**Background**
A technical school wants a pupil who is ill at home to take part in lessons. It needs a telepresence school robot: a small machine that the pupil drives over the internet, with a screen for a face and a camera, microphone and loudspeakers. The school's workshop will build five a year, with some bought-in work.

**Goals**
- Drive at 0.5 m/s or more on level floors, and cross the school's square-edged door sills, up to 20 mm high, in both directions.
- Look at least 75° to each side without driving, and from level to 45° down at a desk.
- Bring the middle of the screen to 1,100 mm or lower for seated classmates, and raise it by at least 250 mm for people standing.
- Run for two hours at an average of 20 W from a 12 V supply, and recharge from a 19 V adapter.
- Let anyone nearby stop all driven motion with one press. The stop control must take 45 N.

**Constraints**
- The call runs on a 7-inch tablet, 176 × 103 × 8.5 mm and up to 0.25 kg.
- The base may take up 460 × 700 mm of floor, so that it fits between rows of desks.
- One teacher lifts it: 12 kg at most.
- The head must take 50 N pressed straight down.
- Desk edges are 750 mm high. The robot must not fall over when it drives into one or is brought up short at full speed.
- Moving parts of the head must not trap fingers.
- Use is indoors, dry and dusty.
- Materials, bought parts and outside work should cost about €2,500 per robot, with any tooling spread over the first five.

# The design

**What the classroom asks for**

Height and sills pull against each other. A face at standing height makes a light robot easy to tip, while a 20 mm sill needs weight on the driven wheels. I budget 9 kg, but a tally of the parts comes nearer 10.3 kg, so I use 101 N for loads. The estimated centre of mass is 185 mm ahead of the axle and 336 mm high.

The worst cases are the sill, a desk edge against the mast, a hand on the head and a kick at a wheel, which I take as 50 N.

**Two driven wheels and two castors**

Two 180 mm wheels at the tail steer by their difference in speed. The castors sit under the nose, 160 mm apart. One castor would be cheaper, but the centre of mass would then lie only 90 mm inside the tipping line. Tipping would take 101 N × 12 mm = 1.2 J, and the robot carries ½ × 10.3 × 0.6² = 1.9 J at top speed. Two castors make it 132 mm and 2.5 J.

The wheels stand 415 mm apart over their tyres, inside the 460 mm limit.

**Getting over a sill**

A 75 mm castor against a 20 mm step needs 46 N × tan 62° = 87 N. The driven wheels carry 55 N, which at a friction of 0.6 gives 33 N of grip. So a nylon skid hangs between the castors, 5 mm off the floor, with 14° ramps both ways. Going forwards, pushing up the ramp takes at most 43 N × tan 31° = 26 N. Backwards, the rear ramp meets the sill only 362 mm from the axle and carries 101 × 185 / 362 = 52 N. It then needs 31 N while the grip has fallen to 29 N, so that way needs a run-up. The castors then climb the last 5 mm with 46 N × tan 30° = 27 N.

This settles the battery. A lithium pack about 1.5 kg lighter would cut the grip to 23 N, so the sill would stop it. A 12 V, 7 Ah lead battery is cheaper, and it stands just behind the axle where its weight is useful. The price is a high seat above the motors.

The driven wheels must climb too. From rest, a friction of 0.6 would lift them over only 13 mm; 20 mm takes tan 39° = 0.81, which rubber seldom reaches on dust. So the workshop cuts 24 grooves across each tyre, 10 mm wide and 5 mm deep. A groove takes the sill's square edge, and the rib ahead of it bears on the sill's top. Going forwards, the two wheels then carry 101 × 216 / 344 = 63 N, 57 mm ahead of the axle. That takes 3.6 N m, and the two motors give 4.6 N m at peak.

**Drives and wheel bearings**

Each wheel has a 12 V gearmotor giving 1 N m rated and 2.3 N m peak. Together they push 22 N steadily and 51 N at peak; 64 rpm gives 0.6 m/s.

With a wheel straight on the 6 mm gearbox shaft, the 50 N kick at the tread would give 4.5 N m, or 210 MPa. I put the hub on two 17 × 26 × 5 mm bearings in a turned carrier, so the shaft passes only torque. Carrier, chassis flange and motor bracket are clamped together by four screws.

**A mast that slides by hand**

A motor could lift the head easily, but height changes perhaps once a lesson, and a lift adds a drive, wiring and a pinch point. The cost aim decides for a hand slide.

Two pairs of square aluminium tubes form the legs, 20 mm below and 25 mm above. A 25 mm square column drops between them by 320 mm and cannot turn. A single telescoping tube would look simpler, but the cords would share its bore with the sliding part. Here they run down the lower legs.

A thumb screw presses a brass shoe on the column. At 500 N and a friction of 0.25 on two faces it holds 250 N. Unlocked, a spring still presses with 60 N and holds about 30 N, against 14 N of weight and 3 N from the cord, so the head does not drop.

With 51 N against a desk edge, the lower legs see 51 × 573 / 2 = 14.6 N m each at the upper foot bolt. That is 28 MPa through the drilled section, which is low for 6063-T6. A full-speed blow is harder: if the legs' bending took up all 1.9 J, it would peak near 240 N and 130 MPa, still under the alloy's yield of some 170 MPa. The nylon foot has yet to be worked out for that blow.

**A head that looks round and down**

The neck turns on a hollow post in two bearings. Because the mast leans 6°, the pan servo works against about 0.82 kg × 9.81 × 0.19 m × sin 6° = 0.16 N m; it can hold 0.67 N m.

A second servo of the same type tilts the face from inside the ball. The screen's overhang makes about 0.35 N m. A tension spring should balance that to within 0.1 N m, leaving little for the gears to hold when power is off. This is an estimate to be tested.

An arm enters the ball through a slot at the back. A curved shutter on the arm closes the slot at every tilt, 1 mm inside its rim, and the slot's ends are bevelled to lift a finger out.

**Making five a year**

An injection mould for a cover this size would cost five figures, or thousands of euros per robot. So the cover is vacuum-formed ABS, and the tub is laser-cut ABS bent hot. Chassis, bridge and brackets are laser-cut aluminium with plain bends. The mast is sawn tube. Hubs, carriers and the pan post are turned. Head, clamps, yoke and battery tray are sintered nylon, which needs no tooling and allows hollow and curved shapes; bearing seats in it are bored afterwards.

Nylon creeps under bolts, so each cross bolt through the legs has a disc spring. It starts at 550 N and still gives 420 N after 0.1 mm of creep.

**Power, stop and cords**

A 10 A fuse protects the battery, and a charger on the control board takes the 19 V adapter. The stop button faces up from the left leg clamp, about 600 mm high and some 250 mm below the lowered head. It opens three relays: two short the wheel motors, which brakes them, and one cuts both servos.

A five-core cord climbs a leg and rises inside the column as a spiral, which takes up the slide. At its upper end a plug joins it to five wires, which pass through the hollow post and lie in a rolling loop round the pan coupler.

Desk edges need a sensor. About 101 × 185 / 750 = 25 N of drive lifts the nose, and a sill needs as much, so limiting current would stop the robot at every door. Instead, a damped tilt switch on the control board opens at 8°. It is wired in series with the stop button, so it releases the relays with no software in between. The relays hold themselves in by a contact of their own, so they stay off when the nose drops back, until the pupil starts again. Such a switch also takes speeding up for a lifted nose: 22 N on 10.3 kg gives 2.1 m/s², which reads as 12°. So the controller must keep changes of speed to 0.7 m/s², which reads as 4°; a sill adds about 3°.

**Assembly and service**

Bridge, castors and lower legs go onto the chassis, and that into the tub. Drives, wheels, board and battery follow, then upper legs, yoke and column. Neck and arm are built on the bench. The cover is notched round the mast: with five screws out it lifts and slides off to the rear, leaving battery and board open.

**Check against the brief**

- Speed: met by calculation, 0.6 m/s.
- Sills: going forwards and square on, the nose gets over 20 mm on paper; backwards it lacks about 2 N of grip. From rest the driven wheels get over on paper by their ribs, with 3.6 of the motors' 4.6 N m; this is to be tried on a 20 mm sill, from rest and with a rolling start. Reversing takes 31 / 49 = 0.63; if dust leaves only 0.5, a run-up must make up 31 − 25 = 6 N over 60 mm of ramp, on paper 0.4 J of the 1.9 J carried. Backwards from rest the need is missed, so the skid must get a polyethylene sole: at a friction of 0.2 it would take 52 N × tan 26° = 25 N, within the 29 N of grip.
- Looking round: met, 90° each way, and from level to at least 54° down. The picture leans 6° when the head is fully sideways.
- Screen height: met, 980 mm at worst when lowered, with 318 mm of lift.
- Two hours at 20 W: met on nominal capacity, 40 of 84 Wh. Recharging at 1 A takes over three hours.
- Stop: cuts all four drives. Its 45 N is to be tested.
- Tablet: met; the pocket leaves 1 mm of play.
- Base: met, 415 × 625 mm. The turned head reaches about 275 mm from the centreline, past the wheels.
- Mass: met, 9 kg budgeted and about 10.3 kg tallied.
- 50 N on the head: the tightened lock holds it. Pressed on the face's top edge it makes up to 50 × 0.12 = 6 N m, three times the tilt servo's stall torque, so the head nods to its stop; the servo's gears and output bearing are to be tested. At that edge the need is missed. A slipping clutch between the tilt servo and the fork must spare the gears. Its slip torque, between the 0.67 N m that the servo can hold and its 2 N m stall, and its room beside the fork's 6 mm cheek are still to be worked out; after a slip the head has to find level again.
- Falling over: a full-speed stop is met on energy, but with the head turned aside only 2.1 J stand against 1.9 J. Desk edges would otherwise depend on control software still to be written, so the tilt switch breaks the relay coils itself. They are to be tested: it must open soon enough there, yet not at a start or at the jolt of a sill. Steadiness against a push is missed: a steady 10 N sideways at the head tips the robot. Wheels and castors must move out as far as 460 mm allows, which widens bridge and cover, and the tub ahead of the wheels. As the castors need room to swivel and a turned head shifts the weight, the tipping line then lies only about 170 mm from the centre of mass; that gives 101 × 170 / 1,300 = 13 N, and a push test must show whether it is enough.
- Fingers: to be tested, but one trap shows already. Between ball and neck there are 13 mm at the shutter, and only 137 − 105 − 24 = 8 mm once the slot's lower end tilts past. A guard must keep fingers out, or a longer arm must widen the gap.
- Dust: a gasket closes the leg holes, but nothing is sealed; to be tested.
- Cost: not costed. The hand slide, lead battery and lack of injection moulds serve it, but parts, outside work and a fifth of the cover's forming tool must be priced and added up before release.

**Still too easy to topple**

The model that follows doesn't yet have the wider stance, the clutch, the skid's polyethylene sole or the cure for the finger gap. All four hold up its release.

design.py (build123d, millimetres) builds the pieces and their assembly, and ends with product, the parts list, where each made piece names the folder of its shop programs. Part 1 of 4:

FILE: design.py
"""Telepresence school robot: two driven wheels and two castors, a sliding mast, and a ball head that pans and tilts."""
import functools
from math import cos, hypot, radians, sin, tan

from build123d import *


SIDES = (1, -1)  # left, right

# Wheels and drives; across the robot, sizes count from its middle
WHEEL_D, WHEEL_W, WHEEL_Y = 180, 45, 185
AXLE_X, AXLE_Z = 8, WHEEL_D / 2
RIM_D, RIM_BORE, RIM_W, RIM_RIB = 104, 94, 28, (3, 8)
TYRE_BORE = 101  # 3% under its rim
TYRE_GROOVES = (24, 10, 5)  # number, width and depth; each takes a sill's square edge, so that a rib bears on the sill's top
SPOKES, SPOKE_PHASE, SPOKE_SWEEP, SPOKE_W, SPOKE_BOLT_R = 5, 50, 22, 12, 43
SPIDER_T, SPIDER_Y, SPIDER_BOSS_D = 5, WHEEL_Y + RIM_W / 2, 42
WHEEL_BEARING, WHEEL_BEARING_Y = (17, 26, 5), (170, 185)  # 6803
HUB_D, HUB_LEAD_D = WHEEL_BEARING[0] + 0.005, WHEEL_BEARING[0] - 0.2  # k5, behind a relieved lead
SPACER_PLAY, BEARING_FLOAT = 0.1, 0.2  # a spacer holds each pair of bearings further apart than the land between their outer rings
WHEEL_SPACER_L = WHEEL_BEARING_Y[1] - WHEEL_BEARING_Y[0] - WHEEL_BEARING[2]
HUB_Y, HUB_SHOULDER_D, HUB_FLANGE_D, HUB_FLANGE_T, HUB_PCD = 151, 19.5, 40, 7, 30
CIRCLIP_GROOVE, CIRCLIP_T = (16.2, 1.1), 1  # DIN 471
CARRIER_D, CARRIER_FLANGE, CARRIER_RECESS, CARRIER_PCD = 32, (68, 5), (50, 2), 58
CARRIER_BORE, CARRIER_LAND, KEY_HOLE_D = 27, 23.5, 11
CARRIER_SEAT = WHEEL_BEARING[1] + 0.01  # H7: the outer rings slide
HUB_PILOT_D, HUB_PILOT_L, HUB_BORE_L, SET_SCREW_Y = 12, 4, 18, (158, 164)
GEARBOX_D, GEARBOX_L, GEARBOX_PCD, GEARBOX_DROP = 37, 24, 31, 7  # 37 mm spur gearbox
MOTOR_D, MOTOR_L, ENCODER_L, GEARBOX_BOSS = 36, 57, 16, (12, 6)
SHAFT_D, SHAFT_L, SHAFT_FLAT = 6, 22, 2.5
BRACKET_W, BRACKET_L, BRACKET_R, BRACKET_BOLTS = 56, 50, 7, [(x, y) for x in (-16, 16) for y in (-22, -40)]

# Tub
TUB_Z, TUB_T, TUB_W, TUB_NOSE, TUB_HEEL, TUB_TAIL = 44, 2, 310, 510, -42, -82
TRANSOM_LEAN, TRANSOM_R, TRANSOM_TOP, NOSE_TOP = 20, 60, 184, 181
TRANSOM_KNEE = (TUB_HEEL - TUB_TAIL) / tan(radians(TRANSOM_LEAN))
TUB_RIM = [(430, 193), (350, 194), (290, 187), (240, 187), (190, 196), (60, 240), (20, 245), (-10, 240), (-70, 219)]  # x, z, under the skirt
PANEL_UP, SWITCH_Y, SOCKET_Y = 73, -47, -108  # up the transom
FUSE_AT = (135, 110)  # x, z on the left wall
SWITCH_D, SOCKET_D, STOP_D, FUSE_D = 19, 8, 22, 12  # standard panel threads

# Cover: heights of its skin over the lines COVER_Y, from the tail to the nose
COVER_T, COVER_TAIL, COVER_ROLL, COVER_NOSE = 2, -85, 22, 540
DECK_X, DECK_Z, DECK_SLOPE = 430, 208, 15
COVER_Y = (0, 32, 64, 93, 118, 139, 160, 186, 215)
HUMP = {COVER_TAIL + COVER_ROLL: (308, 316, 336, 342, 315, 267, 222, 207, 201),
        -40: (307, 313, 328, 333, 311, 269, 231, 219, 213),
        -10: (306, 308, 318, 322, 306, 271, 241, 229, 223),
        25: (305, 306, 316, 320, 305, 272, 246, 233, 226),
        60: (302, 303, 310, 314, 299, 267, 240, 225, 215),
        100: (295, 295, 296, 296, 283, 254, 226, 205, 190)}
SKIRT = {140: (1, 14, 43, 75, 100, 118), 190: (1, 14, 45, 77, 104, 122), 240: (1, 14, 42, 71, 95, 112), 290: (1, 11, 34, 58, 79, 94),
         340: (0, 7, 21, 37, 53, 66), 390: (0, 4, 12, 22, 32, 41), 440: (0, 2, 6, 10, 16, 22), 490: (0, 1, 2, 3, 6, 9),
         530: (0, 0, 0, 1, 1, 2), 570: (0, 0, 0, 0, 0, 0)}  # how far the six outer lines hang below the flat deck
COVER_EDGE = [(COVER_TAIL, 156, 176), (COVER_TAIL, 205, 192), (60, 205, 218), (COVER_NOSE, 172, 178)]
TRIM_TILT, TRIM_R, TAIL_BLUNT = 15, 8, 3  # the way of the cut, and how far under it the tail's edge is squared off
NOSE_PLATE_W, NOSE_PLATE_TAIL, SEAM = 160, -23, 0.5  # the cover is notched from the nose, so that it comes off past the mast
GASKET = (42, 156, 3)
POST_D, POST_INSERT_L, COVER_HOLE_D, COVER_PLAY = 14, 6, 5.5, 0.05
POSTS = {"rear": (25, (0,)), "middle": (240, (58, -58)), "front": (486, (88, -88, 30, -30))}  # x, and the y of each
SADDLE_SLOPE = 3

# Chassis
PLATE_T, CHASSIS_T, BEND_R = 3, 2, 3
CHASSIS_Z, CHASSIS_TOP = TUB_Z + TUB_T, TUB_Z + TUB_T + CHASSIS_T
CHASSIS_TAIL, CHASSIS_NOSE, CHASSIS_W, FLANGE_FROM, FLANGE_H = -37, 366, 298, AXLE_X - BRACKET_W / 2, 30
UPSTAND_BLEND, UPSTAND_WINDOW_D = 12, 39  # each side flange rises between motor bracket and wheel carrier; its window clears the gearbox's screws
CHASSIS_RELIEF_R = FLANGE_FROM - CHASSIS_TAIL - CHASSIS_T - BEND_R  # a round corner between the tail flange and each side flange
UPSTAND_HOLE_D, BRACKET_HOLE_D = 5, 6  # play for the bend that lies between these holes
MOTOR_Y = CHASSIS_W / 2 - CHASSIS_T - PLATE_T
CHASSIS_WINDOWS = [(128, 0, 110, 100), (135, 102, 150, 60), (135, -102, 150, 60), (228, 0, 46, 90), (302, 0, 76, 256)]  # x, y, length, width
TUB_SCREWS = [(x, s * y) for x, y in ((15, 60), (235, 120), (352, 120)) for s in SIDES]
CASTOR_X, CASTOR_Y, CASTOR_H, CASTOR_TRAIL, CASTOR_D, CASTOR_W, CASTOR_PITCH, WELL_D = 434, 80, 100, 25, 75, 24, 46, 130
CASTORS = [(CASTOR_X, s * CASTOR_Y) for s in SIDES]
CASTOR_HOLES = [(a * CASTOR_PITCH / 2, b * CASTOR_PITCH / 2) for a in SIDES for b in SIDES]
CASTOR_BOLTS = [(x + a, y + b) for x, y in CASTORS for a, b in CASTOR_HOLES]
SKID_GAP, SKID_RISE, SKID_SOLE, SKID_L, SKID_T, SKID_RAIL = 5, 17, 12, 144, 8, 9  # it clears the floor by SKID_GAP
SKID_POSTS = [(412, 0), (478, 0)]
BRIDGE_X, BRIDGE_W, BRIDGE_LIP, BRIDGE_TAIL = (392, 503), CHASSIS_W - 2 * CHASSIS_T, 18, 288
BRIDGE_BOLT_X, BRIDGE_BOLT_Z, BRIDGE_EDGE = (300, 354), 64, 11
BRIDGE_TOP = CASTOR_H + PLATE_T
BATTERY, BATTERY_X, TRAY_Z, TRAY_T, TRAY_H, PAD_T, PAD_SQUEEZE = (65, 151, 94), -34, 134, 2, 16, 6, 2  # in the hump, it weighs on the driven wheels
STAND_X, STAND_Y, STAND_T, STAND_BOSS_D = (-25, 9), 22, 3, 11
BATTERY_PLAY = 2  # the case is sold to 1 either way
BATTERY_Z = TRAY_Z + TRAY_T + PAD_T - PAD_SQUEEZE
STRAP_T, STRAP_W, STRAP_INSIDE, STRAP_FOOT, STRAP_BOLT = 2, 20, 156, 100, 92
TERMINAL = (22, 62)

# Boards: the places of their sockets count from their middles
PCB_T = 1.6
BOARD, BOARD_X, BOARD_Z = (140, 136), 128, CHASSIS_Z + 10
BOARD_HOLES = [(a * 65, b * 63) for a in SIDES for b in SIDES]
BOARD_SOCKETS = {"battery": (-62, 20), "switch": (-62, -2), "charger": (-62, -20), "lamp": (-62, -34), "stop": (-44, 60), "left motor": (-10, 60),
                 "right motor": (-10, -60), "left encoder": (14, 61), "right encoder": (14, -61), "head": (45, 61)}
HEAD_BOARD, HEAD_BOARD_X, HEAD_BOARD_Z = (42, 90), 62, -21
HEAD_BOARD_HOLES = [(s * 17.5, y) for s in SIDES for y in (41.5, -15.5)]
HEAD_SOCKETS = {"mast": (0, 38.5), "pan": (-11, 29), "tilt": (11, 29), "left speaker": (-17, -27), "right speaker": (17, -27),
                "sound": (-14, -40), "tablet": (15, -40)}
SERVO_PIN_PITCH, CORD_PIN_PITCH, BATTERY_PIN_PITCH = 2.5, 3.96, 5  # JST XH, JST VH and XT30

# Mast: heights count along it from the floor
MAST_X, MAST_LEAN = 471, 6
THIN, THICK, TUBE_WALL, TUBE_R, SOCKET_PLAY = 20, 25, 1.5, 1, 0.5
LOWER_Y, UPPER_Y = 58, 34
FOOT_FLOOR, FOOT_TOP, LEG_BOLTS, FOOT_WALL, FOOT_T, FOOT_SLIT, FOOT_WAY = 126, 189, (138, 177), 5.3, 10, 1.5, 13
FOOT_BOLTS, FOOT_SLEEVE_D = [(x, s * y) for x, y in ((427, 36), (485, LOWER_Y)) for s in SIDES], 9
LOWER_BOLT_Y = LOWER_Y + 2  # a cable passes on the inner side of these bolts
CLAMP_S, CLAMP_L, CLAMP_WALL, CLAMP_GAP, CLAMP_BOLT = 513, 120, 2.8, 1, 42
# Each bolt of the mast draws the nylon onto its tube, with nothing to bottom on. Its nut flattens a disc spring by 0.3, which gives 550 N
# (10 MPa under the head), and still 420 N when the nylon has crept by 0.1
BOLT_HOLE_D, WIDE_WASHER = 4.2, (4.3, 12, 1)  # in the tubes; ISO 7093
DISC_SPRING, DISC_FREE, DISC_FITTED = (4.2, 12, 0.6), 1, 0.7  # DIN 2093
LAND_W = 10  # in foot and yoke the tubes lie on lands under the bolts
YOKE_S, YOKE_L, YOKE_ROOF, YOKE_BOLTS, YOKE_SHOULDER, YOKE_BLEND = 795, 129, 18, (22, 90), 20, 5
LOWER_L, UPPER_S = CLAMP_S + CLAMP_L / 2 - FOOT_FLOOR, CLAMP_S - CLAMP_L / 2
UPPER_L = YOKE_S + YOKE_L - YOKE_ROOF - UPPER_S
NECK_S, CAP_L, CAP_W, CAP_ROOF, BUFFER_T = 1290, 43, 30, 8, 3
COLLAR_L, COLLAR_DEPTH, COLLAR_LIP, COLLAR_SCREW_UP = 12, 34, 2, 7
COLUMN_S = YOKE_S + COLLAR_LIP
COLUMN_L = NECK_S - CAP_ROOF - COLUMN_S
TRAVEL = NECK_S - CAP_L - BUFFER_T - YOKE_S - YOKE_L
LOCK_UP, LOCK_W, LOCK_SCREW, LOCK_PLATE_T, LOCK_L = 80, 30, 18, 5, 20
SHOE_D, SHOE_T, SHOE_EDGE = 24, 3, 1.5
SHOE_SPRING = {"wire": 1.8, "outer": 16, "active_coils": 3, "free_length": 18, "fitted_length": 13}  # 12 N/mm
SHOE_X = THICK / 2 + SHOE_T
LOCK_PLATE_X = SHOE_X + SHOE_SPRING["fitted_length"]
POD_AT, POD_D, POD_UP, POD_T, POD_WALL, POD_WEB = (45, 88), 40, (26, 68), 3, 2, 6  # the stop button's cup: x, y from the mast's axis, heights from the middle of the left clamp
POD_RIB_T = 4  # two ribs, below and above the clamp's upper nuts, brace the cup against knocks from the side
HEAD_CABLE_D, CORE_D, STOP_LEAD_D = 5, 1.4, 3.5  # PUR cord of 5 x 0.34 mm2, one of its cores, and a lead of 2 x 0.25 mm2
CABLE_HOLE_D, GROMMET_D, PORT_D, PORT_BORE = 10, 14, 12, 8.4
LEG_END_L, LEG_END_PLUG, ELBOW_R, ELBOW_D, ELBOW_X = 16, 9, 3 * HEAD_CABLE_D, 11, 4.5
PORT_S = UPPER_S - LEG_END_L / 2

# Pan joint: heights count from the neck's underside
PAN_RANGE, OVERRUN = 90, 5
PAN_BEARING, PAN_BEARING_Z, INNER_RING_SEAT = (15, 24, 5), (1, 12), 17.5  # 6802
PAN_PLUG_D, PAN_PLUG_L, PAN_COLLAR_D, PAN_COLLAR_TOP, PAN_BORE, SPINDLE_TOP = 21.6, 28, 24.5, -1, 9, 24.5
SPINDLE_D = PAN_BEARING[0] - 0.01  # g5: the inner rings slide on, and are held end to end
PAN_SPACER_L = PAN_BEARING_Z[1] - PAN_BEARING_Z[0] - PAN_BEARING[2]
PAN_SCREWS = [((1, 0, 0), -16), ((0, 1, 0), -23)]
POST_END = -CAP_ROOF - PAN_PLUG_L
M12_D, M12_TAIL, M12_SOCKET_L, M12_GRIP, M12_PLUG_L = 12, 6, 14, 8, 32  # IEC 61076-2-101 connector, threads M12 x 1
COUPLER_D, COUPLER_BORE_L, COUPLER_TOP, COUPLER_SET_Z, SPINDLE_FLAT, WINDOW_Z, WINDOW_D = 24, 8, 35, 21.5, 7, 28.5, 7
COUPLER_Z = PAN_BEARING_Z[1] + PAN_BEARING[2]
WINDOW_BUSH_BORE, WINDOW_BUSH_L = 5, 6
STOP_R, STOP_ANGLE, STOP_ARC, STOP_TOP, STOP_PLAY = (14.2, 20), 135, 26, 5, 0.6
NECK_R, NECK_WALL, NECK_DECK, NOSE_L, ARM_W = 24, 2.2, 9, 41, 35
HOOD_SCREWS = [(x, s * 16.5) for x in (-9, 8) for s in SIDES]

# Low-profile standard servo: 40 x 20 body, holes 48 x 10, 25-tooth spline
SERVO_X, SERVO_W, SERVO_H, SERVO_TAB_Z, SERVO_TAB_T = (-10, 30), 20, 26, 7.5, 2.5
SERVO_PLAY, HORN_SINK, SERVO_BOOT, SERVO_LEAD_Z = 1.2, 1, (3, 4), 4 - SERVO_H
SERVO_HOLES = [(x, s * 5) for x in (-14, 34) for s in SIDES]
HORN_D, HORN_T, HORN_TOP, HORN_PCD, SPLINE_D, SPLINE_L = 20, 2.5, 6, 14, 5.9, 4
PAN_SERVO_Z = COUPLER_TOP + HORN_TOP
NECK_H = PAN_SERVO_Z + SERVO_TAB_Z

# Tilt joint and head: sizes count from the ball's centre
REACH, RISE, ARM_ANGLE, ARM_T, ARCH_TOP, ARCH_UNDER, ARCH_TAIL = 137, 4, 137, 28, 80, 59, 61
TILT_POSE, TILT_RANGE = 9, (-15, 45)  # the ends of the ball's slot stop it 4 degrees further on
TILT_SERVO_Y, CHEEK_T, FORK_HUB_R, FORK_W, FORK_Z, FORK_WEB = 16, 6, 15, 84, (-42, 26), 3
CHEEK_Y = TILT_SERVO_Y + HORN_TOP
FORK_SCREWS = [(s * 36, z) for s in SIDES for z in (-35, 19)]
IDLER_BEARING, SPACER_D = (4, 13, 5), 6.5  # 624
IDLER_Y = CHEEK_Y + CHEEK_T - IDLER_BEARING[2]
ARM_PEG_R, FORK_PEG_R, FORK_PEG_ANGLE, PEG_D, PEG_NECK, BALANCE_Y = 40, 46, 49, 9, (6, 2), 36  # the balance spring's pegs
BALANCE_SPRING = {"wire": 1, "outer": 11, "active_coils": 26, "free_length": 46, "initial_tension": 2.5}  # 0.39 N/mm; its lengths include the hooks
BALL_R, BALL_T, FACE_X, EAR_Y, EAR_R = 105, 1.8, 74, 88, 49
SLOT_W, SLOT_ENDS, CHIN, CHIN_R = 56, (51, -46), (57, 36, 10), 10
LIP_R, SLOT_RIM_W, SLOT_RIM_ARC, SLOT_BEVEL = BALL_R - BALL_T - 2, 4, 4, 2.5
SHUTTER_GAP, SHUTTER_ANGLES, SHUTTER_RIB = 1, (60, 235), 8  # the gap is to the ball's lip and the slot's rim
LUG_R, LUG_ANGLES, EAR_BOSS_R, EAR_BOSS_Y, EAR_ANGLES = 66, (-50, 0, 50), 54.5, 77, (60, 180, 300)
EAR_DISH = [(48.7, 87.5), (46, 87.5), (41, 82), (37, 84.5), (35, 84.5), (22.5, 76)]  # radius, y
SPEAKER_Y, SPEAKER_W, SPEAKER_PITCH, SPEAKER_DEPTH, SPEAKER_T, SPEAKER_TAG_Z = 72, 50, 42, 22, 2, -14
CUP_L, CUP_WALL, CUP_FLANGE_T = 23, 1.2, 2.5
FACE, FACE_R, FACE_T, FACE_DEPTH, BEZEL_T = (216, 152), 9, 2, 14, 1.8
FACE_PLAY, TABLET_RING_AT = 1, (0, -20)
RING_D, RING_BORE, RING_T, RING_GAP = 24, 8, 4, 2.8  # the foam ring is squeezed from RING_T to RING_GAP
BEZEL_SCREWS = [(a * 101, b * 69) for a in SIDES for b in SIDES]
BEZEL_HOLE_D = 3.8  # play for the shrinkage of two sintered pieces
TABLET, TABLET_DROP, SCREEN = (176, 103, 8.5), 13, (156, 90)
PORTS = {"USB": (-1, 18, 1), "power": (-1, -8, -1), "sound": (1, -8, -1)}  # the tablet's edge, the height on it, and the way that the lead leaves
PLUG, PLUG_BOOT = (11, 7, 10), (11, 7)  # angled plugs: body, and where the lead leaves it
KEYS, KEY_WELL = [(45, 9), (64, 18)], (56, 40, 19)  # x and length of the power and volume keys; x, length and width of the finger's well
LEAD_WINDOWS = [(-53, -26, 14, 22), (53, -26, 14, 22), (-29, 48, 14, 12)]
CAMERA_UP, CAMERA_W, CAMERA_PITCH, CAMERA_BACK, LENS_D, PANE = 51, 38, 28, 10, 14, (20, 1.5)
MIC_AT, MIC, MIC_PORT_D, MIC_SOCKET_X = [(24, 0)], (6, 2.7), 3, 14  # the capsule lies right behind its port in the bezel
BOOT_D, BOOT_L, BOOT_LIP, BOOT_SQUEEZE = 8, 5.5, 1, 0.7  # its rubber boot seals on the bezel

# Holes for screws
CLEAR = {2.2: 2.6, 2.9: 3.2, 3: 3.4, 4: 4.5, 5: 5.5, 6: 6.6}
PILOT = {2.2: 1.7, 2.9: 2.3}
CLINCH = {4: (5.4, 7.9, 2), 5: (6.4, 8.7, 2), 6: (8.7, 11, 4)}  # shank, body, height
STANDOFF_D, HEAD_RELIEF_D = 4.2, 12
BOND_PLAY = 0.05  # bearings are bonded into their nylon seats
X, Y, Z = Vector(1, 0, 0), Vector(0, 1, 0), Vector(0, 0, 1)
UP, DOWN = (Align.CENTER, Align.CENTER, Align.MIN), (Align.CENTER, Align.CENTER, Align.MAX)


def deck(x):
    return DECK_Z - (x - DECK_X) * tan(radians(DECK_SLOPE))


def polar(radius, angle):
    return Vector(radius * cos(radians(angle)), radius * sin(radians(angle)))


def facing(origin, way, x_dir=None):
    return Plane(origin=origin, x_dir=x_dir, z_dir=way).location


AXLE = {s: facing((AXLE_X, 0, AXLE_Z), Y * s, -X * s) for s in SIDES}
BRACKET = {s: Pos(AXLE_X, s * (MOTOR_Y + PLATE_T), CHASSIS_TOP) * Rot(0, 0, 90 - 90 * s) for s in SIDES}
TRANSOM = Pos(TUB_HEEL, 0, TUB_Z) * Rot(0, -TRANSOM_LEAN, 0) * facing((0, 0, PANEL_UP), -X, Y)
SWITCH, SOCKET = TRANSOM * Pos(SWITCH_Y, 0, 0), TRANSOM * Pos(SOCKET_Y, 0, 0)
FUSE = facing((FUSE_AT[0], TUB_W / 2, FUSE_AT[1]), Y, X)
TRIM = Plane.XY.rotated((0, -TRIM_TILT, 0))
MAST = Pos(MAST_X, 0, 0) * Rot(0, -MAST_LEAN, 0)
MAST_ON_DECK = (MAST_X - deck(0) * tan(radians(MAST_LEAN))) / (1 - tan(radians(MAST_LEAN)) * tan(radians(DECK_SLOPE)))
DECK = Pos(MAST_ON_DECK, 0, deck(MAST_ON_DECK)) * Rot(0, DECK_SLOPE, 0)
FOOT = Pos(MAST_X - BRIDGE_TOP * tan(radians(MAST_LEAN)), 0, BRIDGE_TOP)
YOKE, NECK = MAST * Pos(0, 0, YOKE_S), MAST * Pos(0, 0, NECK_S)
STOP, LOCK = MAST * Pos(*POD_AT, CLAMP_S + POD_UP[1]), YOKE * facing((0, 0, LOCK_UP), X, Z)
PAN_SERVO = Pos(0, 0, PAN_SERVO_Z) * Rot(180, 0, 0)
ALONG_ARM = Vector(cos(radians(ARM_ANGLE)), 0, sin(radians(ARM_ANGLE)))
TILT_SERVO = facing((REACH, TILT_SERVO_Y, RISE), Y, ALONG_ARM)
HEAD = NECK * Pos(REACH, 0, RISE) * Rot(0, MAST_LEAN + TILT_POSE, 0)
TILT_HORN = HEAD * facing((0, TILT_SERVO_Y, 0), Y, X)
EAR = {s: facing((0, 0, 0), Y * s, X) for s in SIDES}
FRONT = HEAD * facing((FACE_X, 0, 0), X, Y)
HEAD_PCB = facing((HEAD_BOARD_X, 0, HEAD_BOARD_Z), -X, -Y)
CAMERA = FRONT * Pos(0, CAMERA_UP, -CAMERA_BACK)
MIC_FACE = FRONT * Pos(0, CAMERA_UP, FACE_DEPTH) * Pos(*MIC_AT[0], BOOT_SQUEEZE / 2 - BOOT_LIP)
BRACKET_HOLES = [(BRACKET[s] * Pos(x, y)).position for s in SIDES for x, y in BRACKET_BOLTS]
CARRIER_Y = CHASSIS_W / 2
CARRIER_L = WHEEL_BEARING_Y[1] + WHEEL_BEARING[2] - CARRIER_Y
CARRIER_BOLTS = [polar(CARRIER_PCD / 2, 45 + k * 90) for k in range(4)]
BRIDGE_SIDES = {s: facing((0, 0, BRIDGE_BOLT_Z), Y * s, X) for s in SIDES}
BRIDGE_BOLTS = [(x, 0) for x in BRIDGE_BOLT_X]
STAND_HOLES = [(x, s * STAND_Y) for x in STAND_X for s in SIDES]
STRAP_HOLES = [(BATTERY_X, s * STRAP_BOLT) for s in SIDES]
POST_HOLES = {row: [(x, y) for y in places] for row, (x, places) in POSTS.items()}
LOCK_HOLES = [(s * LOCK_SCREW, 0) for s in SIDES]
ARM_PEG, FORK_PEG = facing(Vector(REACH, 0, RISE) + ALONG_ARM * ARM_PEG_R, -Y), Rot(0, -FORK_PEG_ANGLE, 0) * facing((FORK_PEG_R, 0, 0), -Y)
HOOKS = [(frame * Pos(0, 0, BALANCE_Y)).position for frame in (NECK * ARM_PEG, HEAD * FORK_PEG)]
HOOK_REACH = (PEG_NECK[0] + BALANCE_SPRING["wire"]) / 2  # each hook bears on the far side of its peg
BALANCE_L = round((HOOKS[1] - HOOKS[0]).length + 2 * HOOK_REACH, 1)
PLUGS = {name: facing((edge * TABLET[0] / 2, up + TABLET_DROP, TABLET[2] / 2), X * edge, Y * way) for name, (edge, up, way) in PORTS.items()}
SPOKE_TIPS = [polar(SPOKE_BOLT_R, SPOKE_PHASE + k * 360 / SPOKES) for k in range(SPOKES)]
HUB_BOLTS = [polar(HUB_PCD / 2, SPOKE_PHASE - SPOKE_SWEEP + k * 360 / SPOKES) for k in range(SPOKES)]
GEARBOX_BOLTS = [polar(GEARBOX_PCD / 2, k * 60) - Y * GEARBOX_DROP for k in range(6)]
HORN_TAPPED = [polar(HORN_PCD / 2, 45 + k * 90) for k in range(4)]
HORN_PLAIN = [Y * s * HORN_PCD / 2 for s in SIDES]
SPEAKER_HOLES = [(a * SPEAKER_PITCH / 2, b * SPEAKER_PITCH / 2) for a in SIDES for b in SIDES]
CAMERA_HOLES = [(a * CAMERA_PITCH / 2, b * CAMERA_PITCH / 2) for a in SIDES for b in SIDES]
LUGS = [polar(LUG_R, angle + 90 - 90 * s) for s in SIDES for angle in LUG_ANGLES]


def strip(points, thickness, radii):
    """The section of a bent strip that lies to the left of the points; radii are those inside its bends."""
    points = [Vector(p) for p in points]
    ways = [(b - a).normalized() for a, b in zip(points, points[1:])]
    pairs = list(zip([ways[0], *ways], [*ways, ways[-1]]))
    other = [p + Z.cross(a + b) * (thickness / (1 + a.dot(b))) for p, (a, b) in zip(points, pairs)]
    with BuildSketch() as section:
        with BuildLine():
            Polyline(*points, *other[::-1], close=True)
        make_face()
        for near, far, (a, b), radius in zip(points[1:], other[1:], pairs[1:], radii):
            outer, inner = (near, far) if a.cross(b).Z > 0 else (far, near)
            fillet(section.vertices().sort_by_distance(outer)[0], radius + thickness)
            fillet(section.vertices().sort_by_distance(inner)[0], radius)
    return section.sketch


def turned(points):
    """A half section (radius, z), ready to be revolved about z."""
    with BuildSketch(Plane.XZ) as section:
        with BuildLine():
            Polyline(*points, close=True)
        make_face()
    return section.sketch


def drill(places, diameter, start, end, frame=Location()):
    """Holes along the frame's z in the piece being built."""
    with Locations(*(frame * Pos(Vector(p).X, Vector(p).Y, (start + end) / 2) for p in places)):
        Cylinder(diameter / 2, abs(end - start), mode=Mode.SUBTRACT)


def boss(places, diameter, start, end, frame=Location()):
    with Locations(*(frame * Pos(Vector(p).X, Vector(p).Y, (start + end) / 2) for p in places)):
        Cylinder(diameter / 2, abs(end - start))


def bolt_holes(places, half, frame):
    """Holes for the mast's bolts through a piece whose faces lie half away."""
    drill(places, CLEAR[4], -half, half, frame)


def leg_sockets(size, leg_y, bolt_y):
    """The section of both legs' sockets: play all round, but for a land before and behind each tube."""
    with BuildSketch() as sockets:
        with GridLocations(0, 2 * leg_y, 1, 2):
            Rectangle(size + SOCKET_PLAY, size + SOCKET_PLAY)
        with GridLocations(size + SOCKET_PLAY, 2 * bolt_y, 2, 2):
            Rectangle(SOCKET_PLAY, LAND_W, mode=Mode.SUBTRACT)
    return sockets.sketch


def lead_in(size, edge, frame):
    """Chamfers the mouth of a square socket that runs along the frame's z."""
    with BuildSketch() as mouth:
        Rectangle(size + SOCKET_PLAY + 2 * edge, size + SOCKET_PLAY + 2 * edge)
    extrude(frame * mouth.sketch, amount=edge + SOCKET_PLAY, taper=45, mode=Mode.SUBTRACT)


def peg(start, frame):
    """A peg for the balance spring, with a neck for its hook."""
    (neck, head_t), half = PEG_NECK, BALANCE_SPRING["outer"] / 2 + 0.5
    boss(CENTRE, PEG_D, start, BALANCE_Y - half, frame)
    boss(CENTRE, neck, start, BALANCE_Y + half, frame)
    boss(CENTRE, neck + 2, BALANCE_Y + half, BALANCE_Y + half + head_t, frame)


def sector(radii, heights, middle, arc):
    """The section where a ring's sector begins."""
    return Rot(0, 0, middle - arc / 2) * turned([(radii[0], heights[0]), (radii[1], heights[0]), (radii[1], heights[1]), (radii[0], heights[1])])


def ball_band(inner, outer, across, start):
    """The section of a band of a hollow ball, between two values of y, ready to be revolved about -y from the angle start over x."""
    with BuildSketch() as section:
        Circle(outer)
        Circle(inner, mode=Mode.SUBTRACT)
        with Locations((0, across[0])):
            Rectangle(2 * outer, across[1] - across[0], align=(Align.MAX, Align.MIN), mode=Mode.INTERSECT)
    return Rot(0, 180 - start, 0) * section.sketch


CENTRE = [(0, 0)]


# Body

def cover_row(x, heights):
    """Points across the cover at x, each with its outward normal."""
    half = list(zip(COVER_Y, heights))
    points = [Vector(x, -y, z) for y, z in half[:0:-1]] + [Vector(x, y, z) for y, z in half]
    curve = Edge.make_spline(points, parameters=list(range(len(points)))).geom_adaptor()
    return [(Vector(curve.Value(k / 2)), X.cross(Vector(curve.DN(k / 2, 1))).normalized()) for k in range(2 * len(points) - 1)]


@functools.cache
def cover_body(wall, floor):
    """All that lies under the cover's skin, less a wall, down to a floor."""
    rows = [cover_row(x, heights) for x, heights in HUMP.items()]
    rows += [cover_row(x, [deck(x) - drop for drop in (0, 0, 0, *drops)]) for x, drops in SKIRT.items()]
    lines = [[p - n * (COVER_ROLL - (COVER_ROLL - wall) * cos(radians(a))) - X * (COVER_ROLL - wall) * sin(radians(a)) for p, n in rows[0]] for a in (90, 68, 45, 22)]
    for before, row, after in zip([rows[0], *rows], rows, [*rows[1:], rows[-1]]):
        lines.append([p - n * wall * hypot(1, (b - a).dot(n) / (b.X - a.X)) for (a, _), (p, n), (b, _) in zip(before, row, after)])
    sections = []
    for line in lines:
        corners = [line[-1], *(Vector(line[0].X, s * (COVER_Y[-1] + 12), floor) for s in SIDES), line[0]]
        sections.append(Wire([Edge.make_spline(line, parameters=list(range(len(line)))), *Wire.make_polygon(corners, close=False).edges()]))
    return Solid.make_loft(sections)


def cover_trim():
    """The cover's outline with its notch for the mast, seen along the trimming cutter."""
    half = [TRIM.to_local_coords(Vector(p)) for p in COVER_EDGE]
    notch = TRIM.to_local_coords((DECK * Pos(NOSE_PLATE_TAIL - SEAM, 0, -COVER_T)).position).X
    with BuildSketch() as trim:
        Polygon(*[(p.X, -p.Y) for p in half], *[(p.X, p.Y) for p in half[::-1]], align=None)
        fillet(trim.vertices().group_by(Axis.X)[1] + trim.vertices().group_by(Axis.X)[-1], TRIM_R)
        with Locations((notch, 0)):
            RectangleRounded(COVER_NOSE, NOSE_PLATE_W + 2 * SEAM, 6, align=(Align.MIN, Align.CENTER), mode=Mode.SUBTRACT)
    return trim.face()


def tail_edge(beyond):
    """Points (y, z) along the tail's lower edge, from one side to the other and so far beyond."""
    (_, inner, low), (_, outer, high) = COVER_EDGE[:2]
    half = [(inner, low - TAIL_BLUNT), (outer + beyond, high - TAIL_BLUNT + beyond * (high - low) / (outer - inner))]
    return [(-y, z) for y, z in half[::-1]] + half


def post_size(row):
    """Its foot's height, its length along its axis, and the slope of its top."""
    x, foot = POSTS[row][0], BRIDGE_TOP if row == "front" else CHASSIS_TOP
    top, slope = (HUMP[x][0], SADDLE_SLOPE) if x in HUMP else (deck(x), DECK_SLOPE)
    return foot, round(top - COVER_T / cos(radians(slope)) - COVER_PLAY - foot, 1), slope


def post_tops():
    """The top of each post, square to the cover; the last two lie under the nose plate."""
    return [Pos(x, y, foot + length) * Rot(0, slope, 0) for row in POSTS for foot, length, slope in [post_size(row)] for x, y in POST_HOLES[row]]


def make_cover():
    # Five screws from above hold it, and its edge laps over the tub's tail
    with BuildPart() as cover:
        extrude(TRIM.offset(-150) * cover_trim(), amount=550, dir=TRIM.z_dir)
        add(cover_body(0, 120), mode=Mode.INTERSECT)
        add(cover_body(COVER_T, 100), mode=Mode.SUBTRACT)
        with BuildSketch(Plane.YZ.offset(COVER_TAIL)):
            Polygon((0, 0), *tail_edge(10)[::-1], align=None)
        extrude(amount=2 * COVER_T, both=True, mode=Mode.SUBTRACT)
        for top in post_tops()[:-2]:
            drill(CENTRE, COVER_HOLE_D, -COVER_T, 2 * COVER_T, top)
    return cover.part


def cover_post(row):
    _, length, slope = post_size(row)
    top, deep = Pos(0, 0, length) * Rot(0, slope, 0), POST_INSERT_L + 1
    with BuildPart() as post:
        Cylinder(POST_D / 2, length + POST_D, align=UP)
        split(bisect_by=Plane(top), keep=Keep.BOTTOM)
        revolve(turned([(0, 0), (2.5, 0), (2.5, 12), (0, 13.5)]), Axis.Z, mode=Mode.SUBTRACT)  # for M4 inserts at both ends
        revolve(top * turned([(0, 1), (2.5, 1), (2.5, -deep), (0, -deep - 1.5)]), Axis(top), mode=Mode.SUBTRACT)
    return post.part


def make_rear_post():
    return cover_post("rear")


def make_middle_post():
    return cover_post("middle")


def make_front_post():
    return cover_post("front")


def leg_holes(thickness, middle):
    """Holes for the leaning legs in the sketch of a sheet whose middle lies so high over the deck."""
    slant = radians(MAST_LEAN + DECK_SLOPE)
    with Locations(*((-middle * tan(slant), s * LOWER_Y) for s in SIDES)):
        Rectangle(round(THIN / cos(slant) + thickness * tan(slant)) + 1, THIN + 0.5, mode=Mode.SUBTRACT)


def make_nose_plate():
    # It stays on the mast and fills the cover's notch
    nose = round((COVER_NOSE - MAST_ON_DECK) / cos(radians(DECK_SLOPE)))
    with BuildPart() as plate:
        with BuildSketch() as outline:
            with Locations((NOSE_PLATE_TAIL, 0)):
                Rectangle(nose - NOSE_PLATE_TAIL, NOSE_PLATE_W, align=(Align.MIN, Align.CENTER))
            fillet(outline.vertices().group_by(Axis.X)[0], 7)
            leg_holes(COVER_T, -COVER_T / 2)
        extrude(amount=COVER_T)
        drill([(DECK.inverse() * top).position for top in post_tops()[-2:]], COVER_HOLE_D, 0, COVER_T)
    return plate.part


def make_deck_gasket():
    # It shuts the legs' holes against dirt, and is no seal
    with BuildPart() as gasket:
        with BuildSketch():
            RectangleRounded(*GASKET[:2], 10)
            leg_holes(GASKET[2], GASKET[2] / 2)
        extrude(amount=GASKET[2])
    return gasket.part


def make_tub():
    # The four corner seams are filled with ABS cement, and drawn open
    half, bend = TUB_W / 2, 2 * TUB_T
    lean = Vector(-sin(radians(TRANSOM_LEAN)), cos(radians(TRANSOM_LEAN)))
    heel, toe = Vector(TUB_HEEL, 0), Vector(TUB_NOSE, 0)
    tail = [(TUB_TAIL, TRANSOM_TOP - TUB_Z), (TUB_TAIL, TRANSOM_KNEE)]
    floor_from = TUB_HEEL + bend * tan(radians(90 - TRANSOM_LEAN) / 2)
    lowered = Pos(0, 0, -TUB_Z)
    with BuildPart() as tub:
        extrude(Plane.XZ * strip([*tail, heel, toe, (TUB_NOSE, NOSE_TOP - TUB_Z)], TUB_T, (TRANSOM_R, TUB_T, TUB_T)), amount=half - TUB_T - 0.4, both=True)
        for s in SIDES:
            relief = strip([heel + lean * 6, heel, toe, toe + Y * 6], TUB_T, (TUB_T, TUB_T))
            extrude(Plane.XZ.offset(s * half) * relief, amount=bend, both=True, mode=Mode.SUBTRACT)
        sides = strip([(-half, 3 * bend), (-half, 0), (half, 0), (half, 3 * bend)], TUB_T, (TUB_T, TUB_T))
        extrude(Plane.YZ.offset(floor_from) * sides, amount=TUB_NOSE - bend - floor_from, dir=X)
        for s in SIDES:
            with BuildSketch(Plane.XZ.offset(s * (half - TUB_T / 2))) as wall:
                Polygon(heel + lean * (6 / lean.Y), (TUB_NOSE, 6), (TUB_NOSE, NOSE_TOP - TUB_Z), *((x, z - TUB_Z) for x, z in TUB_RIM), *tail, align=None)
                fillet(wall.vertices().sort_by_distance(tail[1])[0], TRANSOM_R + TUB_T)
            extrude(amount=TUB_T / 2, both=True)
        drill(CASTORS, WELL_D, 0, TUB_T)
        drill(SKID_POSTS, POST_D + 2, 0, TUB_T)
        drill(TUB_SCREWS + POST_HOLES["rear"] + POST_HOLES["middle"], CLEAR[4], 0, TUB_T)
        drill(BRACKET_HOLES + STAND_HOLES, HEAD_RELIEF_D, 0, TUB_T)
        for s in SIDES:
            drill(CENTRE, CARRIER_FLANGE[0] + 2, half - TUB_T, half, lowered * AXLE[s])
        for frame, diameter in ((SWITCH, SWITCH_D), (SOCKET, SOCKET_D), (FUSE, FUSE_D)):
            drill(CENTRE, diameter + 0.4, -TUB_T - 1, 1, lowered * frame)
    return tub.part


def make_chassis():
    # A channel that carries all that the tub hides; its side flanges run unbroken from the wheel carriers to the bridge
    half, bend, axle = CHASSIS_W / 2, CHASSIS_T + BEND_R, Pos(0, 0, -CHASSIS_Z) * AXLE[1]
    tail, front, top = half - bend - CHASSIS_RELIEF_R, FLANGE_FROM + BRACKET_W, AXLE_Z - CHASSIS_Z + BRACKET_W / 2
    with BuildPart() as chassis:
        extrude(Plane.XZ * strip([(CHASSIS_TAIL, FLANGE_H), (CHASSIS_TAIL, 0), (FLANGE_FROM, 0)], CHASSIS_T, [BEND_R]), amount=tail, both=True)
        channel = strip([(-half, FLANGE_H), (-half, 0), (half, 0), (half, FLANGE_H)], CHASSIS_T, [BEND_R] * 2)
        extrude(Plane.YZ.offset(FLANGE_FROM) * channel, amount=CHASSIS_NOSE - FLANGE_FROM, dir=X)
        with BuildSketch(*(Plane.XZ.offset(s * (half - CHASSIS_T / 2)) for s in SIDES)) as upstand:
            Polygon((FLANGE_FROM, bend), (CHASSIS_NOSE, bend), (CHASSIS_NOSE, FLANGE_H), (front, FLANGE_H), (front, top), (FLANGE_FROM, top), align=None)
            fillet(upstand.vertices().group_by(Axis.Y)[-1], BRACKET_R)
            fillet(upstand.vertices().sort_by_distance((front, FLANGE_H))[0], UPSTAND_BLEND)
        extrude(amount=CHASSIS_T / 2, both=True)
        with BuildSketch():
            with Locations((CHASSIS_TAIL + bend, 0)):
                Rectangle(CHASSIS_RELIEF_R, 2 * (half - bend), align=(Align.MIN, Align.CENTER))
                with GridLocations(0, 2 * (half - bend), 1, 2):
                    Circle(CHASSIS_RELIEF_R, mode=Mode.SUBTRACT)
        extrude(amount=CHASSIS_T)
        with BuildSketch():
            for x, y, length, width in CHASSIS_WINDOWS:
                with Locations((x, y)):
                    RectangleRounded(length, width, 12)
        extrude(amount=CHASSIS_T, mode=Mode.SUBTRACT)
        drill(TUB_SCREWS, CLINCH[4][0], 0, CHASSIS_T)
        drill(POST_HOLES["rear"] + POST_HOLES["middle"] + STAND_HOLES, CLEAR[4], 0, CHASSIS_T)
        drill(BRACKET_HOLES, BRACKET_HOLE_D, 0, CHASSIS_T)
        drill(CARRIER_BOLTS, UPSTAND_HOLE_D, -half, half, axle)
        drill([(0, -GEARBOX_DROP)], UPSTAND_WINDOW_D, -half, half, axle)
        drill([(BOARD_X + x, y) for x, y in BOARD_HOLES], STANDOFF_D, 0, CHASSIS_T)
        drill(BRIDGE_BOLTS, CLEAR[5], -half, half, Pos(0, 0, -CHASSIS_Z) * BRIDGE_SIDES[1])
    return chassis.part


def make_motor_bracket():
    # An angle with the gearbox's face pattern and the wheel carrier's nuts
    axle = AXLE_Z - CHASSIS_TOP
    face = facing((0, 0, axle), Y, -X)
    with BuildPart() as bracket:
        extrude(Plane.YZ * strip([(-BRACKET_L, 0), (0, 0), (0, axle + BRACKET_W / 2)], PLATE_T, [BEND_R]), amount=BRACKET_W / 2, both=True)
        fillet(bracket.edges().filter_by(Axis.Y).group_by(Axis.Z)[-1], BRACKET_R)
        fillet(bracket.edges().filter_by(Axis.Z).group_by(Axis.Y)[0], 4)
        drill(BRACKET_BOLTS, CLINCH[5][0], 0, PLATE_T)
        drill(CENTRE, GEARBOX_BOSS[0] + 0.3, -PLATE_T, 0, face)
        drill(GEARBOX_BOLTS, CLEAR[3], -PLATE_T, 0, face)
        drill(CARRIER_BOLTS, CLINCH[4][0], -PLATE_T, 0, face)
    return bracket.part


def make_bridge():
    # A tray, upside down, with the castors below and the mast above; its cheeks reach back into the chassis. The underside of its top lies on z = 0
    half, bend, here = BRIDGE_W / 2 - PLATE_T, PLATE_T + BEND_R, Pos(-CASTOR_X, 0, -CASTOR_H)
    rear, front, tail, heel = (x - CASTOR_X for x in (*BRIDGE_X, BRIDGE_TAIL, CHASSIS_NOSE))
    low, high = (BRIDGE_BOLT_Z - CASTOR_H + s * BRIDGE_EDGE for s in (-1, 1))
    with BuildPart() as bridge:
        lips = strip([(rear + PLATE_T, -BRIDGE_LIP), (rear + PLATE_T, 0), (front - PLATE_T, 0), (front - PLATE_T, -BRIDGE_LIP)], PLATE_T, [BEND_R] * 2)
        extrude(Plane.XZ * lips, amount=half - 2 * BEND_R, both=True)
        cheeks = strip([(-half, -BRIDGE_LIP), (-half, 0), (half, 0), (half, -BRIDGE_LIP)], PLATE_T, [BEND_R] * 2)
        extrude(Plane.YZ.offset(rear + bend + BEND_R) * cheeks, amount=front - rear - 2 * (bend + BEND_R), dir=X)
        with BuildSketch(*(Plane.XZ.offset(s * (half + PLATE_T / 2)) for s in SIDES)) as cheek:
            Polygon((tail, low), (heel, low), (front - bend - BEND_R, -BRIDGE_LIP), (front - bend - BEND_R, -bend - BEND_R), (rear, -bend - BEND_R), (tail, high), align=None)
            fillet(cheek.vertices().group_by(Axis.X)[0], 5)
        extrude(amount=PLATE_T / 2, both=True)
        drill(CASTOR_BOLTS, CLINCH[5][0], CASTOR_H, BRIDGE_TOP, here)
        drill(FOOT_BOLTS, CLINCH[6][0], CASTOR_H, BRIDGE_TOP, here)
        drill(POST_HOLES["front"] + SKID_POSTS, CLEAR[4], CASTOR_H, BRIDGE_TOP, here)
        drill(BRIDGE_BOLTS, CLINCH[5][0], -BRIDGE_W, BRIDGE_W, here * BRIDGE_SIDES[1])
    return bridge.part


def make_sill_skid():
    here, top, half = Pos(-CASTOR_X, 0, 0), TUB_Z - 1, SKID_L / 2
    side = [(SKID_SOLE / 2, SKID_GAP), (half, SKID_GAP + SKID_RISE), (half, top)]
    rear, front = (x - CASTOR_X for x, _ in SKID_POSTS)
    with BuildPart() as skid:
        with BuildSketch(Plane.XZ) as runner:
            Polygon(*side, *((-x, z) for x, z in side[::-1]), align=None)
            fillet(runner.vertices(), 6)
            with Locations(((rear + front) / 2, top - SKID_RAIL)):
                SlotOverall(front - rear - POST_D, 12, align=(Align.CENTER, Align.MAX), mode=Mode.SUBTRACT)
        extrude(amount=SKID_T / 2, both=True)
        fillet([e for face in skid.faces().filter_by(Plane.XZ) for e in face.outer_wire().edges()], 2)
        boss(SKID_POSTS, POST_D, top - POST_D, CASTOR_H, here)
        chamfer(skid.edges().group_by(Axis.Z)[-1], 0.5)
        drill(SKID_POSTS, 5, CASTOR_H - 11, CASTOR_H, here)  # for M4 inserts
    return skid.part

def make_battery_tray():
    # It stands between the motors and holds the battery behind the axle
    length, width = BATTERY[0] + BATTERY_PLAY, BATTERY[1] + BATTERY_PLAY
    here, floor, knee = Pos(-BATTERY_X, 0, 0), TRAY_Z - CHASSIS_TOP, FLANGE_H
    rear, front = (x - BATTERY_X for x in STAND_X)
    with BuildPart() as tray:
        with BuildSketch(Plane.XY.offset(floor)):
            RectangleRounded(length + 2 * TRAY_T, width + 2 * TRAY_T, 3)
            RectangleRounded(STRAP_W - 4, 2 * STRAP_FOOT, 3)
        extrude(amount=TRAY_H)
        with BuildSketch(*(Plane.XZ.offset(s * STAND_Y) for s in SIDES)):
            Polygon((rear, 0), (front, 0), (front, knee), (length / 2, floor), (-length / 2, floor), (rear, knee), align=None)
        extrude(amount=STAND_T / 2, both=True)
        with BuildSketch(Plane.YZ.offset(rear)):
            Polygon((-STAND_Y, 0), (STAND_Y, 0), (STAND_Y, floor), (-STAND_Y, floor), align=None)
        extrude(amount=STAND_T / 2, both=True)
        with BuildSketch(Plane.YZ.offset(rear + STAND_T)):  # a rib under the floor, ahead of the main switch
            Polygon((-STAND_Y, floor - 6), (STAND_Y, floor - 6), (width / 2, floor - 3), (width / 2, floor), (-width / 2, floor), (-width / 2, floor - 3), align=None)
        extrude(amount=STAND_T, both=True)
        boss(STAND_HOLES, STAND_BOSS_D, 0, 20, here)
        with Locations((0, 0, floor + TRAY_T)):
            Box(length, width, TRAY_H, align=UP, mode=Mode.SUBTRACT)
        chamfer(tray.faces().sort_by(Axis.Z)[-1].inner_wires()[0].edges(), 0.8)
        drill(STAND_HOLES, 5, 0, 10, here)  # for M4 inserts
        drill(STRAP_HOLES, 5, floor + TRAY_H - 10, floor + TRAY_H, here)
    return tray.part


def make_battery_pad():
    # Foam, squeezed by a third under the strap
    with BuildPart() as pad:
        with BuildSketch():
            RectangleRounded(BATTERY[0] - 1, BATTERY[1] - 1, 4)
        extrude(amount=PAD_T)
    return pad.part


def make_battery_strap():
    # A hat over the battery; its top lies on z = 0
    half, drop = STRAP_INSIDE / 2, TRAY_Z + TRAY_H - BATTERY_Z - BATTERY[2]
    with BuildPart() as strap:
        hat = strip([(-STRAP_FOOT, drop), (-half, drop), (-half, 0), (half, 0), (half, drop), (STRAP_FOOT, drop)], STRAP_T, [BEND_R] * 4)
        extrude(Plane.XZ * hat, amount=STRAP_W / 2, both=True)
        drill([(s * STRAP_BOLT, 0) for s in SIDES], CLEAR[4], drop, drop + STRAP_T)
    return strap.part


def bare_board(size, holes, hole_d):
    with BuildPart() as board:
        with BuildSketch():
            RectangleRounded(*size, 2)
        extrude(amount=PCB_T)
        drill(holes, hole_d, 0, PCB_T)
    return board.part


def make_control_board():
    # Its parts stand on top
    return bare_board(BOARD, BOARD_HOLES, 3.2)


def make_head_board():
    # Its sockets face the ball's centre
    return bare_board(HEAD_BOARD, HEAD_BOARD_HOLES, 2.7)


# Wheels

def make_hub():
    # It runs in its carrier's bearings and takes only torque from the motor, by two set screws on the shaft's flat; its pilot centres the spider
    length, lead, edge = SPIDER_Y - HUB_Y, HUB_LEAD_D / 2, 0.5
    bore, body, flange, pilot, shoulder = SHAFT_D / 2, HUB_D / 2, HUB_FLANGE_D / 2, HUB_PILOT_D / 2, HUB_SHOULDER_D / 2
    clip, seat = WHEEL_BEARING_Y[0] - HUB_Y, CARRIER_Y + CARRIER_L - HUB_Y
    groove = [(lead, clip - CIRCLIP_GROOVE[1]), (CIRCLIP_GROOVE[0] / 2, clip - CIRCLIP_GROOVE[1]), (CIRCLIP_GROOVE[0] / 2, clip), (lead, clip), (body, clip + edge)]
    with BuildPart() as hub:
        revolve(turned([(bore, edge), (bore + edge, 0), (lead - edge, 0), (lead, edge), *groove, (body, seat), (shoulder, seat), (shoulder, length - HUB_FLANGE_T),
                        (flange - edge, length - HUB_FLANGE_T), (flange, length - HUB_FLANGE_T + edge), (flange, length - edge), (flange - edge, length), (pilot, length),
                        (pilot, length + HUB_PILOT_L - edge), (pilot - edge, length + HUB_PILOT_L), (0, length + HUB_PILOT_L),
                        (0, HUB_BORE_L + 1.8), (bore, HUB_BORE_L)]), Axis.Z)
        drill(HUB_BOLTS, 4, length - HUB_FLANGE_T, length)  # M4
        drill([(0, y - HUB_Y) for y in SET_SCREW_Y], 4, 0, HUB_D, facing((0, 0, 0), Y, -X))  # M4
    return hub.part


def make_wheel_carrier():
    # Its two bearings carry the robot; the hub on the motor's shaft centres it before its screws are tightened
    (flange, flange_t), (recess, recess_t), edge = CARRIER_FLANGE, CARRIER_RECESS, 0.5
    body, bore, seat, land = CARRIER_D / 2, CARRIER_BORE / 2, CARRIER_SEAT / 2, CARRIER_LAND / 2
    inner, outer = (y - CARRIER_Y for y in WHEEL_BEARING_Y)
    floor = inner + WHEEL_BEARING[2] + BEARING_FLOAT
    with BuildPart() as carrier:
        revolve(turned([(recess / 2, 0), (flange / 2, 0), (flange / 2, flange_t - edge), (flange / 2 - edge, flange_t), (body, flange_t), (body, CARRIER_L - edge),
                        (body - edge, CARRIER_L), (seat + edge, CARRIER_L), (seat, CARRIER_L - edge), (seat, outer), (land, outer), (land, floor),
                        (seat, floor), (seat, inner), (bore, inner - 1), (bore, recess_t), (recess / 2, recess_t)]), Axis.Z)
        drill(CARRIER_BOLTS, CLEAR[4], 0, flange_t)
        drill([(0, sum(SET_SCREW_Y) / 2 - CARRIER_Y)], KEY_HOLE_D, 0, CARRIER_D, ALONG_Y)  # for the set screws' key
    return carrier.part


def make_wheel_spacer():
    # It lies between the inner rings
    return sleeve(WHEEL_BEARING[0] + SPACER_PLAY, HUB_SHOULDER_D, 0, WHEEL_SPACER_L)


def spoke():
    tip, across = SPOKE_TIPS[0], polar(SPOKE_W / 2, SPOKE_PHASE + 90 + SPOKE_SWEEP)
    root, middle = polar(HUB_PCD / 2 - 3, SPOKE_PHASE - SPOKE_SWEEP - 12), polar(29, SPOKE_PHASE - SPOKE_SWEEP * 0.6)
    wide = polar(SPOKE_W / 2 + 0.5, SPOKE_PHASE + 90)
    with BuildSketch() as blade:
        with BuildLine():
            ThreePointArc(root - wide, middle - wide, tip - across)
            ThreePointArc(tip - across, tip + polar(SPOKE_W / 2, SPOKE_PHASE + SPOKE_SWEEP), tip + across)
            Line(tip + across, middle + wide)
            Line(middle + wide, root + wide)
            Line(root + wide, root - wide)
        make_face()
    return blade.sketch


def make_spider():
    blade = spoke()
    with BuildPart() as spider:
        with BuildSketch():
            Circle(SPIDER_BOSS_D / 2)
            with PolarLocations(0, SPOKES):
                add(blade)
        extrude(amount=SPIDER_T)
        drill(CENTRE, HUB_PILOT_D + 0.4, 0, SPIDER_T)
        drill(HUB_BOLTS + SPOKE_TIPS, CLEAR[4], 0, SPIDER_T)
    return spider.part


def make_rim():
    bed, bore, half, (rib_h, rib_w) = RIM_D / 2, RIM_BORE / 2, RIM_W / 2, RIM_RIB
    with BuildPart() as rim:
        revolve(turned([(bore, -half), (bed - 1, -half), (bed, 1 - half), (bed, -rib_w / 2 - rib_h), (bed + rib_h, -rib_w / 2), (bed + rib_h, rib_w / 2),
                        (bed, rib_w / 2 + rib_h), (bed, half - 1), (bed - 1, half), (bore, half)]), Axis.Z)
        boss(SPOKE_TIPS, SPOKE_W, -half, half)
        drill(SPOKE_TIPS, 5, half - 10, half)  # for M4 inserts
    return rim.part


def make_tyre():
    with BuildPart() as tyre:
        with BuildSketch(Plane.XZ) as section:
            with Locations(((TYRE_BORE + WHEEL_D) / 4, 0)):
                Rectangle((WHEEL_D - TYRE_BORE) / 2, WHEEL_W)
            fillet(section.vertices().group_by(Axis.X)[-1], 18)
            fillet(section.vertices().group_by(Axis.X)[0], 8)
            with Locations((TYRE_BORE / 2, 0)):
                Trapezoid(RIM_RIB[1] + 2 * RIM_RIB[0], RIM_RIB[0], 45, rotation=-90, align=(Align.CENTER, Align.MIN), mode=Mode.SUBTRACT)
        revolve(axis=Axis.Z)
        count, width, depth = TYRE_GROOVES
        with PolarLocations(WHEEL_D / 2 - depth, count, start_angle=180 / count):  # the wheel stands on a rib
            Box(2 * depth, width, WHEEL_W, align=(Align.MIN, Align.CENTER, Align.CENTER), mode=Mode.SUBTRACT)
    return tyre.part


# Mast

def make_mast_foot():
    # Two leaning sockets, slit so that their bolts close them, and a web; a cable leaves under each leg. It lies under the deck
    here = FOOT.inverse()
    socket = THIN + 2 * FOOT_WALL
    (rear, rear_y), (front, _) = ((x - FOOT.position.X, y) for x, y in FOOT_BOLTS[::2])
    inner, outer = LOWER_Y - socket / 2, LOWER_Y + socket / 2
    with BuildPart() as foot:
        with BuildSketch(Plane(here * MAST * Pos(0, 0, FOOT_TOP))):
            with Locations(*((0, s * LOWER_Y) for s in SIDES)):
                RectangleRounded(socket, socket, 4)
            Rectangle(6, 2 * LOWER_Y)
        extrude(amount=BRIDGE_TOP - FOOT_TOP - 5)
        split(bisect_by=Plane.XY)
        with BuildSketch() as pads:
            Polygon((rear - 10, rear_y - 10), (rear + 10, rear_y - 10), (0, inner - 2), (front + 10, inner - 2), (front + 10, outer + 2), (-socket / 2 - 4, outer + 2),
                    (rear - 10, rear_y + 10), align=None)
            fillet(pads.vertices(), 5)
            mirror(about=Plane.XZ)
        extrude(amount=FOOT_T)
        with BuildSketch(Plane.YZ):
            RectangleRounded(2 * (LOWER_Y + THIN / 2 - TUBE_WALL), 2 * (FOOT_FLOOR - BRIDGE_TOP), 4)
        extrude(amount=FOOT_WAY / 2, both=True, mode=Mode.SUBTRACT)
        extrude(here * MAST * Pos(0, 0, FOOT_FLOOR) * leg_sockets(THIN, LOWER_Y, LOWER_BOLT_Y), amount=FOOT_TOP, mode=Mode.SUBTRACT)
        with Locations(*(here * MAST * Pos(0, s * LOWER_Y, FOOT_FLOOR) for s in SIDES)):
            Box(FOOT_WAY, THIN - 2 * TUBE_WALL, FOOT_T, align=DOWN, mode=Mode.SUBTRACT)
        for s in SIDES:
            lead_in(THIN, 1, here * MAST * facing((0, s * LOWER_Y, FOOT_TOP), -Z, X))
        drill(FOOT_BOLTS, FOOT_SLEEVE_D + 0.3, BRIDGE_TOP, BRIDGE_TOP + FOOT_T, here)
        drill([(x, y) for x, y in CASTOR_BOLTS if abs(y) < CASTOR_Y], HEAD_RELIEF_D, BRIDGE_TOP, BRIDGE_TOP + 5.5, here)
        with Locations(*(here * MAST * Pos(0, s * outer, FOOT_FLOOR + 3) for s in SIDES)):
            Box(FOOT_SLIT, 3 * FOOT_WALL, FOOT_TOP, align=UP, mode=Mode.SUBTRACT)
        bolt_holes([(s * LOWER_BOLT_Y, up) for s in SIDES for up in LEG_BOLTS], socket / 2, here * MAST * ALONG_X)
    return foot.part


def tube(size, length):
    with BuildPart() as stock:
        with BuildSketch():
            RectangleRounded(size, size, TUBE_R)
            Rectangle(size - 2 * TUBE_WALL, size - 2 * TUBE_WALL, mode=Mode.SUBTRACT)
        extrude(amount=length)
    return stock.part


ALONG_X, ALONG_Y = Plane.YZ.location, facing((0, 0, 0), Y, -X)
# Holes in the tubes: where their axes cross the tube's middle, diameter, the way they enter from, and whether they pass both walls
LOWER_HOLES = [*((Vector(0, LOWER_BOLT_Y - LOWER_Y, up - FOOT_FLOOR), BOLT_HOLE_D, X, True) for up in (*LEG_BOLTS, CLAMP_S - CLAMP_BOLT, CLAMP_S + CLAMP_BOLT)),
               (Z * (PORT_S - FOOT_FLOOR), PORT_D, -Y, False)]
UPPER_HOLES = [*((Z * (up - UPPER_S), BOLT_HOLE_D, X, True) for up in (CLAMP_S - CLAMP_BOLT, CLAMP_S + CLAMP_BOLT, *(YOKE_S + up for up in YOKE_BOLTS))),
               (Z * (CLAMP_S - UPPER_S), CABLE_HOLE_D, X, False)]
COLUMN_HOLES = [*((Z * (NECK_S + z - COLUMN_S), CLEAR[4], Vector(way), False) for way, z in PAN_SCREWS), (Z * (COLLAR_SCREW_UP - COLLAR_LIP), 3.2, X, True)]


def drilled_tube(size, length, holes):
    with BuildPart() as leg:
        add(tube(size, length))
        for place, diameter, way, both in holes:
            drill(CENTRE, diameter, -size * both, size, facing(place, way))
    return leg.part


def make_lower_leg():
    return drilled_tube(THIN, LOWER_L, LOWER_HOLES)


def make_upper_leg():
    return drilled_tube(THICK, UPPER_L, UPPER_HOLES)


def make_column():
    return drilled_tube(THICK, COLUMN_L, COLUMN_HOLES)


def make_column_collar():
    # Pinned by the tips of two screws, it stops the column at the top of its travel; its rounded mouth leads the head cord in
    with BuildPart() as collar:
        with BuildSketch():
            RectangleRounded(COLLAR_DEPTH, CAP_W, 3)
            RectangleRounded(THICK - 2 * TUBE_WALL, THICK - 2 * TUBE_WALL, 2, mode=Mode.SUBTRACT)
        extrude(amount=COLLAR_L)
        fillet(collar.faces().sort_by(Axis.Z)[0].inner_wires()[0].edges(), 1.5)
        with Locations((0, 0, COLLAR_LIP)):
            Box(THICK + SOCKET_PLAY, THICK + SOCKET_PLAY, COLLAR_L, align=UP, mode=Mode.SUBTRACT)
        chamfer(collar.faces().sort_by(Axis.Z)[-1].inner_wires()[0].edges(), 0.4)
        drill([(0, COLLAR_SCREW_UP)], 4, -COLLAR_DEPTH, COLLAR_DEPTH, ALONG_X)  # for M3 inserts
    return collar.part
